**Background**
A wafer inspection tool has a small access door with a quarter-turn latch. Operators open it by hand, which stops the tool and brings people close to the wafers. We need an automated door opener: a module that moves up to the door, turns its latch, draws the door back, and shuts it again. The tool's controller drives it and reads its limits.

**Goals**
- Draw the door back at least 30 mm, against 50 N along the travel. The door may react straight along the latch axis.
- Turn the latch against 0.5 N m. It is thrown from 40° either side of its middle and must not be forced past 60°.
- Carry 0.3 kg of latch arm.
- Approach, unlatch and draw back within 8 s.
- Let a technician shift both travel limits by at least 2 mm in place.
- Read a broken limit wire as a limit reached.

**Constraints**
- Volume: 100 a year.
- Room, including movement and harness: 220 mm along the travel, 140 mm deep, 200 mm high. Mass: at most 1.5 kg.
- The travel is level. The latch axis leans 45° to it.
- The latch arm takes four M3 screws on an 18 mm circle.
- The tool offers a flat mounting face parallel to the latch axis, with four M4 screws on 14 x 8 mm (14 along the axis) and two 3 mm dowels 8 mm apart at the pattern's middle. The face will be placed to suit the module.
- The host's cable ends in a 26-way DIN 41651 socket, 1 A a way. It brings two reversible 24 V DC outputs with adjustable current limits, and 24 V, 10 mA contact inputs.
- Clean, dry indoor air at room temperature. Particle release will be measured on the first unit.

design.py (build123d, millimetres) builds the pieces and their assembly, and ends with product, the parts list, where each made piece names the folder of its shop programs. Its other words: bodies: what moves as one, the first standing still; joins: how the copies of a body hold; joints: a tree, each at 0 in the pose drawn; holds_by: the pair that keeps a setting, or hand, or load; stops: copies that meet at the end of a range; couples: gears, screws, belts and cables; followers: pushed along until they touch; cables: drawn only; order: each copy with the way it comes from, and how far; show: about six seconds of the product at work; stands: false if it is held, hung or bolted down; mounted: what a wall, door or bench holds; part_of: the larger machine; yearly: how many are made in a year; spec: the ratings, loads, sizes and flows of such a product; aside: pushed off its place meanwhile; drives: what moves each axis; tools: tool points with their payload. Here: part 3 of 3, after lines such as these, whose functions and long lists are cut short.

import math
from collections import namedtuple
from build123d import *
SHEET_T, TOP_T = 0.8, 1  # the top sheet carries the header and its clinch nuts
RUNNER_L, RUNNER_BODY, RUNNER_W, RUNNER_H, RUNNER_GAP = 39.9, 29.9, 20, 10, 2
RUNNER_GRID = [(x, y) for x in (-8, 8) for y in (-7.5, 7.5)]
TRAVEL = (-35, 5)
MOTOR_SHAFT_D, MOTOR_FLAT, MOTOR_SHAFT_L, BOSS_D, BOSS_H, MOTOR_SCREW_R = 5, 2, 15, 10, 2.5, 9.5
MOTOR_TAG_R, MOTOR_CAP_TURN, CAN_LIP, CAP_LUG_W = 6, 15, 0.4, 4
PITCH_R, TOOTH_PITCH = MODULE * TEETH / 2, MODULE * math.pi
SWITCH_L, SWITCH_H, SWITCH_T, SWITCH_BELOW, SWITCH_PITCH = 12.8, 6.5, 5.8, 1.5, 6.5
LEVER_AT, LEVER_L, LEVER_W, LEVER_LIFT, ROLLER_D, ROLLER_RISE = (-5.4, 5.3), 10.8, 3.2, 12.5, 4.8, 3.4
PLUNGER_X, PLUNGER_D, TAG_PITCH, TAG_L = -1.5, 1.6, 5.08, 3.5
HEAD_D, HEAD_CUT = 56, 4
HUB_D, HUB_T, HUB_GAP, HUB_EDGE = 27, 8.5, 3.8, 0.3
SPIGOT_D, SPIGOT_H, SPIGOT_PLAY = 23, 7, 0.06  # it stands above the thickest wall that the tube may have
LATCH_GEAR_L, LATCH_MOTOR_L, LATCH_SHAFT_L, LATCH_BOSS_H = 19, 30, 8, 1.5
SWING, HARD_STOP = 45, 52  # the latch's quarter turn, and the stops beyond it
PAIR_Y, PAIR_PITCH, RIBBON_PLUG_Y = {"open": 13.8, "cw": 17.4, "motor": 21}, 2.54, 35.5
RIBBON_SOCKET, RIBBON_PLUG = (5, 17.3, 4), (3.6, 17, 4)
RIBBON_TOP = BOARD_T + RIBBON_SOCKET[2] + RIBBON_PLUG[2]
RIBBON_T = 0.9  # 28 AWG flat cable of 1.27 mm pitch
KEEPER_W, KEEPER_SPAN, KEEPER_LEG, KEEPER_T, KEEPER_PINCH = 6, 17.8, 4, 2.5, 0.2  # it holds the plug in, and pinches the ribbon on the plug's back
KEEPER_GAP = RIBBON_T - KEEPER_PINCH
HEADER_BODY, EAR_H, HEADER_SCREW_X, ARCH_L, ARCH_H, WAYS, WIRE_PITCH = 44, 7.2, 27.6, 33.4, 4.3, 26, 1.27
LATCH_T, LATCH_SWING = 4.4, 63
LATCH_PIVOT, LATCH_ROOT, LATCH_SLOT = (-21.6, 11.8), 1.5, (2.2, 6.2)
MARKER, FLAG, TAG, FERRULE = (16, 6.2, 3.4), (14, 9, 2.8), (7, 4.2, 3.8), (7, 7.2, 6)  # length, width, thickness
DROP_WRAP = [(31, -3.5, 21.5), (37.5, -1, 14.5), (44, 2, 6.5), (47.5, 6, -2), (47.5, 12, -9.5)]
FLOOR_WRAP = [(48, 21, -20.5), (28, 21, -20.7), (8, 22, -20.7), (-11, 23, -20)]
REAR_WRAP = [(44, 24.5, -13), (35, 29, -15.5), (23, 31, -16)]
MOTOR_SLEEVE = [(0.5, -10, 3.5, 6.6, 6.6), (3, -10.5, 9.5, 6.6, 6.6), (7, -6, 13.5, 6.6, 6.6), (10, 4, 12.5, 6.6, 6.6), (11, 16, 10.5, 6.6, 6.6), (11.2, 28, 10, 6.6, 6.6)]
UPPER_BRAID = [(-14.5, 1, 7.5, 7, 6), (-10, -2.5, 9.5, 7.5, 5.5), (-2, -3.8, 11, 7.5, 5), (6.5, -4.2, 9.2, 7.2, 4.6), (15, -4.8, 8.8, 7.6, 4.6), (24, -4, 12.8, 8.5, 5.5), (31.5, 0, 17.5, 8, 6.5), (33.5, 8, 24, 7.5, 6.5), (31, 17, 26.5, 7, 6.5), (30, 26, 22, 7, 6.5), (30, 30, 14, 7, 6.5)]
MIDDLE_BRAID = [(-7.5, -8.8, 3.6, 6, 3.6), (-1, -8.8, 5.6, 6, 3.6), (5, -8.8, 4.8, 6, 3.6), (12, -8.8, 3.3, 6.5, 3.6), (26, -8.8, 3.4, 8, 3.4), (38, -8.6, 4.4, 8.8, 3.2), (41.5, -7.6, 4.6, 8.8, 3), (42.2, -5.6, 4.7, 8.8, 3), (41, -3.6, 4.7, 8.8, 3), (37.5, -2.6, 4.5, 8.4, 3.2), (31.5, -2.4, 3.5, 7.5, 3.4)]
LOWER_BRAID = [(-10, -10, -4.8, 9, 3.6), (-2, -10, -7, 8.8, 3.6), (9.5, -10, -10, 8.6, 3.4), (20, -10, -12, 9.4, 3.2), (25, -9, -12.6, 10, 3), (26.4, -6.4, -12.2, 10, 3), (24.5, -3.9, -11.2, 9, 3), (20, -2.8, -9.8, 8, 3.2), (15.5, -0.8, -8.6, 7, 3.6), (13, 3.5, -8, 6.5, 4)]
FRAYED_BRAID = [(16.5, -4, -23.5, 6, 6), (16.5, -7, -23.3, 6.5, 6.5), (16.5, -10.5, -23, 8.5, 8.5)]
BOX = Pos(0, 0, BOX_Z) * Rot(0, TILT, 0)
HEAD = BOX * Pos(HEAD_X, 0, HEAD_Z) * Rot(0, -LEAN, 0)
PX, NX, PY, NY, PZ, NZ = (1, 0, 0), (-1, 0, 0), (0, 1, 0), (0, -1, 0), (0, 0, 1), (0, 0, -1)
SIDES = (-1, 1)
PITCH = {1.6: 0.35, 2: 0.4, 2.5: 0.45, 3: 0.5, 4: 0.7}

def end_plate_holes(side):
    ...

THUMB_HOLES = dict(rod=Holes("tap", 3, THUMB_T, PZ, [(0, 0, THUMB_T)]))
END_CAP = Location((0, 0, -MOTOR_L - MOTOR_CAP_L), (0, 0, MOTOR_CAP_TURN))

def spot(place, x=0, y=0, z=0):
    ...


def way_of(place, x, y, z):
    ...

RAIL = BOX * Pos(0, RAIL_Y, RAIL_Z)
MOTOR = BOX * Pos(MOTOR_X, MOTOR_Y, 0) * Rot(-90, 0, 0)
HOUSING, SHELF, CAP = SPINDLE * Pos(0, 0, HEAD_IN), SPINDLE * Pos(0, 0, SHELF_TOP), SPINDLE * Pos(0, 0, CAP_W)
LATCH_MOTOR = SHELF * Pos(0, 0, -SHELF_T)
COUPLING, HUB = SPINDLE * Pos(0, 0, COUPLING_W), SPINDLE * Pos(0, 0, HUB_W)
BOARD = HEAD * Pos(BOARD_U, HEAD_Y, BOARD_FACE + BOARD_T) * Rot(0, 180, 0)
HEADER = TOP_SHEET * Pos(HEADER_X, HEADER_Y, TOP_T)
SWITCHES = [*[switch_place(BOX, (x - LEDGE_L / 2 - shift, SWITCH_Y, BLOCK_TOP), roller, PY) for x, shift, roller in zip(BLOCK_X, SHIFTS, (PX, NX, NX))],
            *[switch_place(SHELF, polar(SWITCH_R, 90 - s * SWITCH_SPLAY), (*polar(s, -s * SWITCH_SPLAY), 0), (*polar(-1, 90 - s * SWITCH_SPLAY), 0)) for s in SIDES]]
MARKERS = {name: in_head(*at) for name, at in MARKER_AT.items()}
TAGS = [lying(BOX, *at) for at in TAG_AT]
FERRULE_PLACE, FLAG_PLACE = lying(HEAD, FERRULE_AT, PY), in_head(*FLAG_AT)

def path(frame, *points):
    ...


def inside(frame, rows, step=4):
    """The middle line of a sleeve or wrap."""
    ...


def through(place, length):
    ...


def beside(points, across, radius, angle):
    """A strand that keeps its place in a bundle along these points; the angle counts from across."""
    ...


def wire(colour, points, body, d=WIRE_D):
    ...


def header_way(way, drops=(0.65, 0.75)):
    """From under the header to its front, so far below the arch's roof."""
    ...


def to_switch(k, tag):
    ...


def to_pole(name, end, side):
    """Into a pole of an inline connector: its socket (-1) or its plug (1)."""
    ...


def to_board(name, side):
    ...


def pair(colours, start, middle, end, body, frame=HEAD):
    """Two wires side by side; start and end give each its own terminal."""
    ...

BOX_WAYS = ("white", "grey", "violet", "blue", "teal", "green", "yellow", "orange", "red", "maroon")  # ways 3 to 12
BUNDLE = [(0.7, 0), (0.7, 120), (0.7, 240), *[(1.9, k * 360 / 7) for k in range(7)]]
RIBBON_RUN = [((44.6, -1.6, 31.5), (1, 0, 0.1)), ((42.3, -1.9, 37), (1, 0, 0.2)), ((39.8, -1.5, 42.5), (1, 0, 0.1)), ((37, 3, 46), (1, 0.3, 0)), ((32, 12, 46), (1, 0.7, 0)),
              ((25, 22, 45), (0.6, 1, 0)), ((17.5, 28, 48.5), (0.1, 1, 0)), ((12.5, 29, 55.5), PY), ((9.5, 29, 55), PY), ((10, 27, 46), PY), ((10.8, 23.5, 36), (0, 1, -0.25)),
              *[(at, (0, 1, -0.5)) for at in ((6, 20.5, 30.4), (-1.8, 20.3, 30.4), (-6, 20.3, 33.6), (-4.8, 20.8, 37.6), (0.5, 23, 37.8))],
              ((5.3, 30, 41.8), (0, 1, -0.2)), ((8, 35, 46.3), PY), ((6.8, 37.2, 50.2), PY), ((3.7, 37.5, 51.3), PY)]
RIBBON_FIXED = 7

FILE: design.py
def box_wires():
    across = way_of(BOX, 1, 0, 0)
    drop = inside(BOX, DROP_WRAP, 6)
    floor = path(BOX, (49.5, 16, -12.5), (54, 19.5, -15), (55.5, 21, -18), (52.5, 21, -20.5)) + inside(BOX, FLOOR_WRAP, 10)
    branches = dict(
        left=path(BOX, (-13.5, 19.5, -21.6), (-17.5, 14, -21.5), (-22, 10.5, -19), (-28, 8, -17.5)) + through(TAGS[0], TAG[0])
        + path(BOX, (-43, 21, -19), (-50, 33, -22.4), (-57, 43, -22.9), (-62, 55, -22.9), (-65, 65, -21), (-65.5, 69, -15), (-63.5, 69.5, -10.8)),
        slow=path(BOX, (-13.5, 19.5, -18.8)) + through(TAGS[1], TAG[0]) + path(BOX, (-28, 23, -19), (-31.5, 34, -22.2), (-32, 46, -22.9), (-30.5, 57, -22.9), (-28, 61.5, -19), (-29.5, 62.5, -13.5)),
        right=path(BOX, (47.3, 17, -12.3), (46.5, 21.5, -12.5)) + inside(BOX, REAR_WRAP, 6) + path(BOX, (18, 35, -17.5), (18, 43, -21), (21, 54, -22.5), (26, 63, -20), (29.5, 66, -14.5), (32, 66, -10.8)),
        box=path(BOX, (45.5, 16, -13.8), (39, 16.5, -15.5), (30, 14.5, -15.5)) + through(TAGS[2], TAG[0]) + path(BOX, (17.8, 10.5, -8), (20.5, 11.5, -5.8)))
    tails = dict(  # each switch's own leads, from its plug under the bridge and up beside its block
        left=path(BOX, (-38, 69.5, -12), (-38.5, 69, -18), (-47, 67.5, -20), (-57, 63.5, -19.6), (-61, 58, -19.2), (-61, 51, -19), (-60.5, 45, -14.5), (-60.3, 43.3, 0), (-60.3, 41.5, 5.5), (-60.2, 39.8, 10), (-59.5, 39.4, 14)),
        slow=path(BOX, (-56, 62.5, -12.5), (-55.5, 62, -17.5), (-48, 60.5, -19.2), (-40, 56, -19), (-36.8, 50.3, -17.8), (-36.5, 49, -12), (-36.5, 46, -2), (-37, 41.8, 5.5), (-38, 39.8, 10), (-38.3, 39.4, 14)),
        right=path(BOX, (59, 66, -11), (64, 64.5, -15), (65.5, 59, -19.5), (65.3, 51, -19.5), (65, 45, -14), (65, 43.5, 0), (65, 42, 6), (64, 39.6, 14)))
    ends = [("right", -1), ("right", 1), ("right", 0), ("left", -1), ("left", 0), ("left", 1), ("slow", -1), ("slow", 1), ("box", -1), ("box", 1)]
    out = []
    for k, (colour, (name, pole)) in enumerate(zip(BOX_WAYS, ends)):
        start = header_way(k + 3)
        trunk = drop + floor * (name in ("left", "slow"))
        fan = (start[-1] + drop[0]) / 2 + way_of(BOX, 0, -2, 1.5)
        strand = lambda points: beside(points, way_of(BOX, 0, 0, 1), 0.64, 120 * pole)
        out.append(wire(colour, [*start, fan, *beside(trunk, across, *BUNDLE[k]), *strand(branches[name]), *to_pole(name, -1, pole)], "frame"))
        if name in tails:
            out.append(wire("black", [*to_pole(name, 1, pole)[::-1], *strand(tails[name]), *to_switch(list(tails).index(name), pole)], "frame"))
    to_motor = lambda s: path(MOTOR * END_CAP, (s * MOTOR_TAG_R * 0.45, 1.2, -3.2), (s * (MOTOR_TAG_R - 0.9), 0, -1))
    lead = path(BOX, (16.5, 38, -4), (14.5, 41, 2), (12.5, 38, 8)) + inside(BOX, MOTOR_SLEEVE)[::-1] + path(BOX, (-0.8, -9.5, 0.8))
    return out + pair(("black", "red"), lambda s: to_pole("box", 1, s), lead, to_motor, "frame", BOX)


def ribbon():
    out = []
    for k in range(12):
        off = (k - 5.5) * WIRE_PITCH
        run = [spot(BOX, *at) + way_of(BOX, *width).normalized() * off for at, width in RIBBON_RUN]
        points = header_way(15 + k, [RIBBON_T / 2] * 2) + run + path(BOARD, *[(x, RIBBON_PLUG_Y + off, RIBBON_TOP + KEEPER_GAP / 2) for x in (-KEEPER_W / 2, RIBBON_PLUG[0] / 2)])
        out.append(wire("edge" if k == 11 else "ribbon", points, ["frame"] * (2 + RIBBON_FIXED) + ["carriage"] * (len(run) - RIBBON_FIXED + 2), WIRE_PITCH))
    return out

def head_wires():
    marked = lambda name: through(MARKERS[name], MARKER[0])
    board, socket, plug = (lambda n: lambda s: to_board(n, s)), (lambda n: lambda s: to_pole(n, -1, s)), (lambda n: lambda s: to_pole(n, 1, s))
    over_switch = lambda k: lambda s: path(SWITCHES[k], *[(s * TAG_PITCH, -SWITCH_BELOW - TAG_L + 0.8, SWITCH_T / 2 + (-1, 1)[k == 3] * up) for up in (3, 0.6)])
    to_motor = lambda s: path(LATCH_MOTOR, *[(x, s * MOTOR_TAG_R, -LATCH_MOTOR_L - 1.1) for x in (-2.5, -0.25)])
    feed = (path(HEAD, (23.5, 23.3, -27.6), (27.3, 26, -25.3), (27.3, 30, -14), (28.5, 31, -3), (30, 31, 6)) + inside(HEAD, UPPER_BRAID)[::-1] + path(HEAD, (-16, 3.5, 3), (-12, 3.3, -5), (-4, 1.5, -11))
            + marked("feed") + path(HEAD, (19.5, -0.5, -20), (18, -1, -23.3)) + inside(HEAD, FRAYED_BRAID) + path(HEAD, (15, -14, -23)))
    motor = path(HEAD, (-10, -13, -12), (-11, -7, -10.8), (-10.5, -2.5, -9.5)) + marked("mtr") + path(HEAD, (-10.5, 2, -32), (-11, 8, -34.3), (-8.5, 16, -34.3))
    opened = path(HEAD, (16.3, 14.6, -27.4), (13.8, 8, -27.4), (9.5, 2, -27), (6.5, -1.5, -27)) + marked("orange")[::-1] + path(HEAD, (18.5, -3.5, -44.5), (21.3, -6, -42), (18, -8, -36.8), (11.5, -9, -35))
    clockwise = path(HEAD, (15.3, 17.8, -28), (13, 9.5, -28.8), (4, 4.5, -29), (-6, 4, -32), (-11.5, 1.5, -34.8)) + through(FERRULE_PLACE, FERRULE[0])[::-1] + path(HEAD, (-13.2, -11, -36))
    open_lead = (path(HEAD, (-9.5, -8, -21), (-8.5, -6.5, -26), (-10.5, -6, -29)) + marked("long") + path(HEAD, (-30, -3.5, -18.5)) + marked("left") + path(HEAD, (-31.5, -3.5, 2), (-28.5, -8, 0))
                 + marked("open") + inside(HEAD, MIDDLE_BRAID) + marked("bar") + path(HEAD, (9, -3, -3.2), (8, -9, -4), (6, -15.5, -2.5), (2, -16.5, 0.5), (-2.5, -15.5, 0), (-4.5, -13, -0.2), (-5, -6, -1.5), (-7, 1, -5), (-12.5, 6.5, -7), (-15.5, 20, -7), (-16.5, 37, -7), (-15, 44.5, -1), (-12, 43.5, 8)))
    cw_lead = (path(HEAD, (-32, -11, -20), (-30, -10.5, -17.5)) + through(FLAG_PLACE, FLAG[0]) + path(HEAD, (-11.8, -10.3, -11), (-13.5, -10, -7), (-12.3, -10, -4.5)) + inside(HEAD, LOWER_BRAID)
               + path(HEAD, (15, 10, -7.5), (16, 22, -7), (15.5, 37, -7), (14, 44.5, -1), (13, 43.5, 8)))
    return [*pair(("red", "white"), board("motor"), feed, plug("motor"), "carriage"), *pair(("red", "maroon"), socket("motor"), motor, to_motor, "carriage"),
            *pair(("yellow", "orange"), board("open"), opened, socket("open"), "carriage"), *pair(("white", "white"), plug("open"), open_lead, over_switch(3), "carriage"),
            *pair(("blue", "green"), board("cw"), clockwise, socket("cw"), "carriage"), *pair(("black", "black"), plug("cw"), cw_lead, over_switch(4), "carriage")]


# ---------------------------------------------------------------- product

def copies(name, *numbers):
    return [f"{name}-{n}" for n in numbers]


def all_of(name, count):
    return copies(name, *range(1, count + 1))


def one(*names):
    return [f"{name}-1" for name in names]


def made(folder, material, finish, *threads):
    planned = [{"male": False, "d": h.d, "pitch": PITCH[h.d], "from": at, "to": tuple(Vector(at) - Vector(h.face) * h.depth)} for h in threads for at in h.at]
    return {"folder": folder, "material": material, "finish": finish, **({"threads": planned} if planned else {})}


def standard(size, finish="stainless steel"):
    return {"bought": size, "finish": finish}


def unit(name, material, finish, grams, **more):
    return {"bought": name, "material": material, "finish": finish, "grams": grams, **more}


def tapped(d, points, top, deep):
    return [{"male": False, "d": d, "pitch": PITCH[d], "from": [x, y, top], "to": [x, y, top - deep]} for x, y in points]


def put(names, frame=BOX, way=PZ, travel=30):
    return {"put": [names] if isinstance(names, str) else names, "from": list(way_of(frame, *way)), "travel": travel}


def fit_switch(k, frame, way):
    """Its nut plate comes from that way; then the switch, with its leads and plug soldered on beforehand."""
    fixings = copies("Switch screw", 2 * k - 1, 2 * k) if k <= 3 else copies("Latch switch screw", 2 * k - 7, 2 * k - 6)
    return [put(f"Nut plate-{k}", frame, way), put([f"Switch-{k}", f"Switch lever-{k}", f"Switch terminals-{k}"], frame), put(copies("Switch washer", 2 * k - 1, 2 * k), frame), put(fixings, frame)]


def in_place(how, *names):
    return [{"put": [name], "in_place": how} for name in names]


ALU, STEEL, CUT_STEEL, BLACK = "aluminium 6061-T6", "stainless steel 304", "stainless steel 303", "blackened steel"
CLEAR_ANODISED, BLACK_ANODISED = "anodised aluminium", "#222225 anodised aluminium"
TRAVERSE_UNIT = "planetary gear motor 24 mm, brushed, 24 V 4 W, 150:1, 32 rpm, 0.4 N m, output in two ball bearings, 150 N radial at 10 mm"
LATCH_UNIT = "planetary gear motor 24 mm, flat brushed motor, 24 V 2 W, 500:1, 10 rpm, 0.6 N m"
FLANGED_UNIT = "flanged ball bearing F686ZZ, 6 x 13 x 5, flange 15 x 1.1"
RAIL_UNIT = "profile rail and carriage miniature 9, long, 115 long, 2.55 kN"
SWITCH_UNIT = "subminiature microswitch with lever, roller, 13 x 6, 3 A, PCB"
HEADER_UNIT = "latching IDC header with mounting ears, DIN 41651, 26 ways, 1 A"
INLINE_UNIT = "inline connector pair, 2 ways, 2 mm pitch, 2 A"
LIMIT_UNIT = "inline connector pair, 3 ways, 2 mm pitch, 2 A"
RIBBON_UNIT = "keyed ribbon connector pair, Micro-MaTch, 12 ways, 1.27 mm, 1 A"
BRAID = "braided polyester sleeve 6 mm"
WHITE = "#ece9e2 plastic"
MOTOR_SCREWS = [(s * MOTOR_SCREW_R, 0) for s in SIDES]
LEVERS = ("left limit", "slow-down", "right limit", "open limit", "cw limit")

product = {
    "name": "Automated door opener assembly",
    "yearly": 100,
    "part_of": "wafer inspection tool",
    "stands": False,
    "mounted": ["Foot-1"],
    "pieces": {
        "Base plate": made("base_plate", ALU, BLACK_ANODISED),
        "Top sheet": made("top_sheet", STEEL, "stainless steel"),
        "Bottom sheet": made("bottom_sheet", STEEL, "stainless steel"),
        "Left end plate": made("left_end_plate", ALU, CLEAR_ANODISED, end_plate_holes(-1)["stop"], end_plate_holes(-1)["rod"]),
        "Right end plate": made("right_end_plate", ALU, CLEAR_ANODISED, end_plate_holes(1)["stop"], end_plate_holes(1)["rod"]),
        "Foot": made("foot", ALU, CLEAR_ANODISED),
        "Motor bridge": made("motor_bridge", ALU, "#6f6d68 anodised aluminium"),
        "Motor plate": made("motor_plate", ALU, CLEAR_ANODISED),
        "Pinion": made("pinion", CUT_STEEL, "stainless steel"),
        "Rack": made("rack", "brass C360", "brass"),
        "Rack carrier": made("rack_carrier", ALU, "#17457a anodised aluminium"),
        "Carriage": made("carriage", ALU, CLEAR_ANODISED),
        "Switch block": made("switch_block", "acetal (POM)", "black plastic"),
        "Slow-down block": made("slow_down_block", "acetal (POM)", "black plastic"),
        "Nut plate": made("nut_plate", STEEL, "stainless steel"),
        "Knurled nut": made("knurled_nut", CUT_STEEL, "stainless steel", THUMB_HOLES["rod"]),
        "Head bracket": made("head_bracket", ALU, CLEAR_ANODISED),
        "Head frame": made("head_frame", ALU, CLEAR_ANODISED),
        "Bearing block": made("bearing_block", ALU, CLEAR_ANODISED),
        "Motor shelf": made("motor_shelf", ALU, BLACK_ANODISED),
        "Coupling": made("coupling", ALU, BLACK_ANODISED),
        "Coupling disc": made("coupling_disc", "brass C360", "brass"),
        "Hub shaft": made("hub_shaft", CUT_STEEL, "stainless steel"),
        "Hub": made("hub", ALU, CLEAR_ANODISED),
        "Bearing cap": made("bearing_cap", STEEL, "stainless steel"),
        "Junction board": made("junction_board", "FR4", "black"),
        "Ribbon keeper": made("ribbon_keeper", "acetal (POM)", "#d9d8d2 plastic"),
        "Rail": unit(RAIL_UNIT, "bearing steel", "ground steel", 43),
        "Rail block": unit(RAIL_UNIT, "bearing steel", "ground steel", 26, threads=tapped(3, RUNNER_GRID, RUNNER_H, 3)),
        "Traverse gearhead": unit(TRAVERSE_UNIT, "steel", "grey zinc steel", 44, threads=tapped(2.5, MOTOR_SCREWS, 0, 4.5)),
        "Traverse motor": unit(TRAVERSE_UNIT, "steel", "black plastic", 52),
        "Traverse motor rim": unit(TRAVERSE_UNIT, "steel", "brass", 4),
        "Traverse motor shaft": unit(TRAVERSE_UNIT, "steel", "steel", 3),
        "Latch gearmotor": unit(LATCH_UNIT, "steel", "nickel steel", 56, threads=tapped(2.5, MOTOR_SCREWS, 0, 4.5)),
        "Latch motor shaft": unit(LATCH_UNIT, "steel", "steel", 2),
        "Switch": unit(SWITCH_UNIT, "pbt", "black plastic", 0.45),
        "Switch lever": unit(SWITCH_UNIT, "stainless steel 301", "stainless steel", 0.2),
        "Switch terminals": unit(SWITCH_UNIT, "brass", "silver-plated", 0.07),
        "Bearing inner ring": standard("BEARING 686"),
        "Bearing outer ring": standard("BEARING 686"),
        "Flanged bearing inner ring": unit(FLANGED_UNIT, "bearing steel", "ground steel", 0.9),
        "Flanged bearing outer ring": unit(FLANGED_UNIT, "bearing steel", "ground steel", 2.1),
        "Inner spacer": unit("ground bearing spacer for the inner ring, 6.1 x 8 x 3", "stainless steel", "stainless steel", 0.5),
        "Outer spacer": unit("ground bearing spacer for the outer ring, 10.8 x 12.9 x 2.2", "stainless steel", "stainless steel", 0.7),
        "Wave washer": unit("wave spring washer for bearing 624, 12.6 x 10 x 0.2, 15 N", "spring steel", "bright steel", 0.072, flexible=True),
        "Stop pad": unit("urethane bumper cap 6.5 x 6 for an M4 screw", "TPU", "#c98a2c rubber", 0.2),
        "Header": unit(HEADER_UNIT, "pbt", "#b3b3b0 plastic", 8),
        "Header latch": unit(HEADER_UNIT, "pbt", "#b3b3b0 plastic", 0.5),
        "Ribbon socket": unit(RIBBON_UNIT, "pbt", "#b3b3b0 plastic", 0.5),
        "Ribbon plug": unit(RIBBON_UNIT, "pbt", "#b3b3b0 plastic", 0.4),
        "Inline socket": unit(INLINE_UNIT, "pa66", WHITE, 0.4),
        "Inline plug": unit(INLINE_UNIT, "pa66", WHITE, 0.3),
        "Limit socket": unit(LIMIT_UNIT, "pa66", WHITE, 0.5),
        "Limit plug": unit(LIMIT_UNIT, "pa66", WHITE, 0.4),
        "Ribbon pad": unit("self-adhesive rubber pad 15.2 x 8.4, 40 Shore A, 4 thick when free", "rubber", "#b3b3b0 rubber", 0.6),
        "P-clip": unit("nylon P-clip 14.6 mm, 10 wide, M3, natural", "pa6", "#e2e2de plastic", 0.9, flexible=True),
        "Cable tie": unit("cable tie 2.5 x 160, nylon, 80 N", "pa66", "black plastic", 0.4, flexible=True),
        **{name: unit(f"wire marker sleeve {size[1]} x {size[0]}", "polyolefin", WHITE, 0.1, flexible=True)
           for name, size in (("Wire marker", MARKER), ("Flag marker", FLAG), ("Round marker", FERRULE), ("Small marker", TAG))},
        **{name: unit(f"{BRAID}, {length} long", "fabric", "black fabric", 0.006 * length, flexible=True) for name, length in (("Upper braid", 95), ("Middle braid", 65), ("Lower braid", 55), ("Short braid", 7))},
        "Motor sleeve": unit("rubber cable sleeve 6.6 mm, 50 long", "rubber", "#26262a rubber", 1, flexible=True),
        **{name: unit(f"spiral cable wrap 6 mm, {length} long", "PE", "translucent white plastic", 0.01 * length, flexible=True) for name, length in (("Drop wrap", 40), ("Floor wrap", 60), ("Rear wrap", 22))},
        "Clinch nut": unit("miniature self-clinching nut M3 with flange, hardened A286, for stainless sheet", "stainless steel", "stainless steel", 0.25, threads=tapped(3, [(0, 0)], 1.9, 1.9 + TOP_T)),
        "Bridge spacer": unit("aluminium round spacer M3 x 16, plain, outside 6", "aluminium", "aluminium", 0.9),
        "Board spacer": unit("stainless round spacer M3 x 4, plain, outside 6", "stainless steel", "stainless steel", 0.6),
        **{name: unit("small washer ISO 7092 M3", "stainless steel", "stainless steel", 0.08) for name in ("Bracket washer", "Board washer", "Header washer")},
        "Switch washer": unit("small washer ISO 7092 M1.6", "stainless steel", "stainless steel", 0.02),
        "Header lock washer": unit("spring lock washer M3, DIN 127 B, 3.1 x 6.2 x 0.8", "stainless spring steel 301", "stainless steel", 0.13),
        "Plate washer": standard("ISO7089 M3", BLACK), "Clip washer": standard("ISO7089 M3"),
        "Foot screw": standard("ISO4762 M4x16"), "Base screw": standard("ISO4762 M3x16"), "Sheet screw": standard("ISO7045 M3x6"),
        "Rail screw": standard("ISO4762 M3x8"), "Bridge screw": standard("ISO4762 M3x10"), "Spacer screw": standard("ISO4762 M3x25", BLACK),
        "Plate screw": standard("ISO4762 M3x8", BLACK), "Traverse motor screw": standard("ISO10642 M2.5x6"), "Carriage screw": standard("ISO4762 M3x10"),
        "Carrier screw": standard("ISO4762 M3x6", BLACK), "Rack screw": standard("ISO4762 M2x8"), "Switch screw": standard("ISO4762 M1.6x12"),
        "Bracket screw": standard("ISO4762 M3x16"), "Head screw": standard("ISO4762 M3x12"), "Shelf screw": standard("ISO4762 M2x8"),
        "Latch motor screw": standard("ISO10642 M2.5x6"), "Cap screw": standard("ISO4762 M1.6x6"), "Board screw": standard("ISO4762 M3x12"),
        "Long header screw": standard("ISO4762 M3x16"), "Short header screw": standard("ISO4762 M3x12"), "Clip screw": standard("ISO4762 M3x8"),
        "Latch switch screw": standard("ISO4762 M1.6x12"), "Block screw": standard("ISO7380 M2.5x12"), "Keeper screw": standard("ISO4762 M2x8"),
        # The stop screws have a nylon locking patch; the other set screws, and the screws of foot, rail, rack, carriage, switches and motors, go in with thread lock
        "Pinion set screw": standard("ISO4026 M3x3"), "Motor set screw": standard("ISO4026 M3x4"),
        "Hub set screw": standard("ISO4026 M3x8"), "Traverse stop screw": standard("ISO4026 M4x16"),
        "Rod": standard("ROD M3x60"), "Rod nut": standard("ISO4032 M3"),  # class A4-80
        "Base dowel": standard("ISO2338 3x10"), "Bracket dowel": standard("ISO2338 3x10"), "Head dowel": standard("ISO2338 3x10"),
        "Plate dowel": standard("ISO2338 5x35", BLACK), "Shelf dowel": standard("ISO2338 2.5x6"), "Carrier dowel": standard("ISO2338 2.5x6"), "Block dowel": standard("ISO2338 2x8"),
        "Stop pin": unit("hardened dowel pin 2 m6 x 10, steel, ISO 8734", "bearing steel", "ground steel", 0.25),
    },
    "bodies": {
        "frame": ["Base plate-1"],
        "carriage": [*one("Rail block", "Carriage", "Rack carrier", "Rack", "Head bracket", "Head frame", "Bearing block", "Motor shelf", "Latch gearmotor", "Wave washer", "Bearing cap",
                          "Bearing outer ring", "Flanged bearing outer ring", "Outer spacer", "Block dowel", "Stop pin", "Junction board", "Ribbon socket", "Ribbon plug", "Ribbon keeper",
                          "P-clip", "Clip washer", "Clip screw", "Flag marker", "Round marker", "Upper braid", "Middle braid", "Lower braid", "Short braid"),
                     *[c for name in ("Carriage screw", "Bracket screw", "Bracket washer", "Head screw", "Block screw", "Cap screw", "Latch switch screw") for c in all_of(name, 4)],
                     *[c for name in ("Carrier screw", "Carrier dowel", "Rack screw", "Bracket dowel", "Head dowel", "Shelf screw", "Shelf dowel", "Latch motor screw",
                                      "Board spacer", "Board washer", "Board screw", "Keeper screw") for c in all_of(name, 2)],
                     *copies("Switch", 4, 5), *copies("Switch terminals", 4, 5), *copies("Nut plate", 4, 5), *copies("Switch washer", 7, 8, 9, 10),
                     *all_of("Inline socket", 3), *all_of("Inline plug", 3), *all_of("Wire marker", len(MARKERS))],
        "pinion": one("Pinion", "Pinion set screw", "Traverse motor shaft"),
        "hub": one("Hub", "Hub set screw", "Hub shaft", "Bearing inner ring", "Inner spacer", "Flanged bearing inner ring", "Coupling disc", "Coupling", "Motor set screw", "Latch motor shaft"),
        **{name: [f"Switch lever-{k + 1}"] for k, name in enumerate(LEVERS)},
        "header latch": one("Header latch"),
    },
    "joins": [*[[pin, host, "press"] for name, count, host in (("Base dowel", 4, "Base plate-1"), ("Plate dowel", 2, "Base plate-1"), ("Bracket dowel", 2, "Carriage-1"), ("Carrier dowel", 2, "Carriage-1"),
                                                               ("Head dowel", 2, "Head frame-1"), ("Shelf dowel", 2, "Bearing block-1"), ("Block dowel", 1, "Bearing block-1"),
                                                               ("Clinch nut", 2, "Top sheet-1"), ("Bearing inner ring", 1, "Hub shaft-1"), ("Flanged bearing inner ring", 1, "Hub shaft-1"))
                for pin in all_of(name, count)],
              *[[f"Stop pad-{k}", f"Traverse stop screw-{k}", "press"] for k in (1, 2)],
              ["Ribbon socket-1", "Junction board-1", "solder"], ["Ribbon pad-1", "Top sheet-1", "glue"], ["Cable tie-1", "Traverse motor-1", "tie"]],
    "joints": [
        {"name": "traverse", "type": "slide", "on": "frame", "moves": "carriage", "at": spot(RAIL, 0, 0, RUNNER_H), "axis": way_of(BOX, *PX), "range": TRAVEL},
        {"name": "latch", "type": "hinge", "on": "carriage", "moves": "hub", "at": spot(CAP), "axis": way_of(HEAD, *PZ), "range": [-HARD_STOP, HARD_STOP]},
        {"name": "pinion", "type": "hinge", "on": "frame", "moves": "pinion", "at": spot(MOTOR), "axis": way_of(BOX, *PY)},
        *[{"name": name, "type": "hinge", "on": "frame" if k < 3 else "carriage", "moves": name, "at": spot(SWITCHES[k], *LEVER_AT, SWITCH_T / 2), "axis": way_of(SWITCHES[k], *NZ), "range": [0, 10.5]}
          for k, name in enumerate(LEVERS)],
        {"name": "header latch", "type": "hinge", "on": "frame", "moves": "header latch", "at": spot(HEADER, LATCH_PIVOT[0], 0, LATCH_PIVOT[1]), "axis": way_of(BOX, *PY),
         "range": [0, LATCH_SWING], "holds_by": "hand"},
    ],
    "stops": [*[{"joint": "traverse", "at": end, "between": ["Rack carrier-1", f"Stop pad-{k + 1}"]} for k, end in enumerate(TRAVEL)],
              *[{"joint": "latch", "at": s * HARD_STOP, "between": ["Hub-1", "Stop pin-1"]} for s in SIDES]],
    "couples": [{"follows": "pinion", "drive": "traverse", "ratio": math.degrees(1 / PITCH_R), "between": ["Pinion-1", "Rack-1"]}],
    "followers": [{"joint": name, "between": [f"Switch lever-{k + 1}", "Rack carrier-1" if k < 3 else "Coupling-1"], "toward": -1} for k, name in enumerate(LEVERS)],
    # Traverse: 0.4 N m on a 6 mm pitch radius, less 5% in the mesh; 32 rpm x 37.7 mm. Peaks are those of the host's current limits.
    "drives": [{"joint": "traverse", "by": ["Traverse gearhead-1", "Traverse motor shaft-1"], "rated": 63, "peak": 87, "speed": 20, "brake": False},
               {"joint": "latch", "by": ["Latch gearmotor-1", "Latch motor shaft-1"], "rated": 0.6, "peak": 0.8, "speed": 60, "brake": False}],
    "tools": [{"on": "Hub-1", "at": spot(HUB, 0, 0, HUB_T), "payload_kg": 0.3}],
    # Supply: all from the host, through the 26-way header (1 A a way; wires 26 AWG, high-flex ribbon 28 AWG of 19 strands, clamped at both ends).
    #   24 V, 0.22 A limit, host H-bridge 1: ways 11, 12 (red, maroon) > inline connector in the box > traverse motor, 0.16 A rated.
    #   24 V, 0.12 A limit, host H-bridge 2: ways 15 to 18 (ribbon, doubled) > junction board (1 nF against brush noise) > red and white pair > inline connector > latch motor, 0.09 A rated.
    #   24 V, 10 mA inputs: ways 3 to 5 right limit, 6 to 8 left limit, 9 and 10 slow-down, each through a connector behind the bridge;
    #     ways 19 to 26 (ribbon, doubled) > junction board > orange and yellow to OPEN, green and blue to CW.
    #   Each switch opens at its limit, so a broken wire stops the axis. No brake, encoder or fan. The host's stop button cuts both bridges.
    "cables": box_wires() + ribbon() + head_wires(),
    "order": [
        put("Base plate-1"), put(copies("Base dowel", 1, 2), way=NY), put(copies("Base dowel", 3, 4), way=PY), put(all_of("Plate dowel", 2), way=NY),
        put(one("Rail", "Rail block")), put(copies("Rail screw", 1, 2, 5, 6)), {**put(copies("Rail screw", 3, 4)), "aside": {"Rail block-1": way_of(BOX, 35, 0, 0)}},
        put("Foot-1", way=PY), put(all_of("Foot screw", 2), way=PY),
        {"group": "carriage", "steps": [put("Carriage-1"), put(all_of("Carrier dowel", 2), way=NY), put(all_of("Bracket dowel", 2), way=NY)]},
        put("@carriage"), put(all_of("Carriage screw", 4)),  # with its shoulder pushed against the rail block
        {"group": "rack", "steps": [put("Rack carrier-1"), put("Rack-1", way=NZ), put(all_of("Rack screw", 2), way=NZ)]},
        put("@rack", way=NY), put(all_of("Carrier screw", 2), way=NY),
        put(all_of("Bridge spacer", 2), way=NY), put("Motor bridge-1", way=NY), put(all_of("Spacer screw", 2), way=NY),
        {"group": "traverse drive", "steps": [put("Motor plate-1"), put(one("Traverse gearhead", "Traverse motor", "Traverse motor rim", "Traverse motor shaft"), way=NY), put(all_of("Traverse motor screw", 2), way=PY),
                                              put("Pinion-1", way=PY), put("Pinion set screw-1", way=PX)]},
        put("@traverse drive", way=NY), put(all_of("Plate washer", 4), way=NY), put(all_of("Plate screw", 4), way=NY),
        *[step for k, (side, plate, blocks) in enumerate(((PX, "Left end plate-1", (("Switch block-1", 1, 1, 2), ("Slow-down block-1", 2, 3, 4))), (NX, "Right end plate-1", (("Switch block-2", 3, 6, 5),))), 1) for step in (
            *[{"group": f"switch {b}", "steps": [put(block), *fit_switch(b, BOX, NX)]} for block, b, _, _ in blocks],
            {"group": f"end {k}", "steps": [
                put(plate), put(f"Rod-{k}", way=side), put(f"Rod nut-{k}", way=PX, travel=60),
                put(f"Traverse stop screw-{k}", way=[-v for v in side]), put(f"Stop pad-{k}", way=side),
                *[step for _, b, outer, inner in blocks for step in (put(f"Knurled nut-{outer}", way=side, travel=60), put(f"@switch {b}", way=side, travel=60), put(f"Knurled nut-{inner}", way=side, travel=60))]]},
            put(f"@end {k}", way=NY, travel=90), put(copies("Base screw", 2 * k - 1, 2 * k), way=PY), put(copies("Bridge screw", 2 * k - 1, 2 * k), way=[-v for v in side]))],
        {"group": "lid", "steps": [put("Top sheet-1"), put(all_of("Clinch nut", 2), way=NZ), put("Ribbon pad-1")]},
        put("@lid", way=NY, travel=80), put(copies("Sheet screw", 1, 2, 3, 4)),
        {"group": "head", "steps": [
            put("Head frame-1", HEAD),
            {"group": "latch drive", "steps": [
                put("Motor shelf-1", HEAD), put(one("Latch gearmotor", "Latch motor shaft"), HEAD, NZ), put(all_of("Latch motor screw", 2), HEAD),
                put("Coupling-1", HEAD), put("Motor set screw-1", HEAD, PX), put("Coupling disc-1", HEAD), *fit_switch(4, HEAD, NZ), *fit_switch(5, HEAD, NZ),
                {"group": "bearing block", "steps": [put("Bearing block-1", HEAD), put(all_of("Shelf dowel", 2), HEAD, NZ), put("Block dowel-1", HEAD)]},
                put("@bearing block", HEAD), put(all_of("Shelf screw", 2), HEAD, NZ, 40)]},
            {"put": ["@latch drive"], "path": [way_of(HEAD, 0, 0, -SPIGOT_H - 0.5), way_of(HEAD, 0, HEAD_D + 5, 0)]}, put(all_of("Block screw", 4), HEAD), put("Stop pin-1", HEAD),
            {"group": "spindle", "steps": [put("Hub shaft-1", HEAD), put(one("Bearing inner ring", "Bearing outer ring"), HEAD), put("Inner spacer-1", HEAD), put("Wave washer-1", HEAD), put("Outer spacer-1", HEAD),
                                           put(one("Flanged bearing inner ring", "Flanged bearing outer ring"), HEAD)]},
            put("@spindle", HEAD), put("Bearing cap-1", HEAD), put(all_of("Cap screw", 4), HEAD),
            put("Hub-1", HEAD), put("Hub set screw-1", HEAD, PY),
            {"group": "board", "steps": [put("Junction board-1", HEAD, NZ), put(one("Ribbon socket", "Ribbon plug"), HEAD, NZ), put("Ribbon keeper-1", HEAD, NZ), put(all_of("Keeper screw", 2), HEAD)]},
            put(all_of("Board spacer", 2), HEAD, NZ), put("@board", HEAD, NZ), put(all_of("Board washer", 2), HEAD, NZ), put(all_of("Board screw", 2), HEAD, NZ),
            put(all_of("Head dowel", 2), way=PY), put("Head bracket-1", way=PY), put(all_of("Head screw", 4), way=PY)]},
        {"put": ["@head"], "path": [way_of(BOX, 0, -4.5, 0), way_of(BOX, 0, 0, 60)]},
        put(all_of("Bracket washer", 4), way=PY), put(all_of("Bracket screw", 4), way=PY),
        {"put": one("Header", "Header latch"), "path": [way_of(BOX, 0, 0, 2), way_of(BOX, 0, -30, 0)]},  # it has come with the head, on its ribbon
        put(all_of("Header washer", 2), way=NY), put(all_of("Header lock washer", 2), way=NY), put("Short header screw-1"),
        {**put("Long header screw-1"), "aside": {"Header latch-1": way_of(BOX, -12, 0, 0)}},
        put("P-clip-1", way=NY), put("Clip washer-1", way=NY), put("Clip screw-1", way=NY),
        # The harness is made up on the bench, from the header to its connectors, and plugged to motors and switches; its sleeves are listed last
        *in_place("threaded", *one("Motor sleeve", "Upper braid", "Middle braid", "Lower braid", "Short braid", "Flag marker", "Round marker"),
                  *all_of("Wire marker", len(MARKERS)), *all_of("Small marker", len(TAGS))),
        *in_place("wound", *one("Rear wrap", "Floor wrap", "Drop wrap")), *in_place("tied", "Cable tie-1"),
        *[put([f"Inline socket-{k}", f"Inline plug-{k}"], way=NY) for k in (4, 3, 2, 1)],
        put(["Inline socket-5", "Inline plug-5"], way=NZ), *[put([f"Limit socket-{k}", f"Limit plug-{k}"], way=NZ) for k in (1, 2)],
        put("Bottom sheet-1", way=NZ), put(copies("Sheet screw", 5, 6, 7, 8), way=NZ),
    ],
    "show": [{"move": {"traverse": TRAVEL[1], "latch": -SWING}, "seconds": 0.8}, {"move": {"latch": SWING}, "seconds": 1.5}, {"move": {"traverse": TRAVEL[0]}, "seconds": 2},
             {"move": {"traverse": 0, "latch": 0}, "seconds": 1.8}],
    "spec": {"volts": 24, "loads": [{"joint": "traverse", "newtons": 50}, {"joint": "latch", "newton_metres": 0.5}],
             "grams": 1000},
}
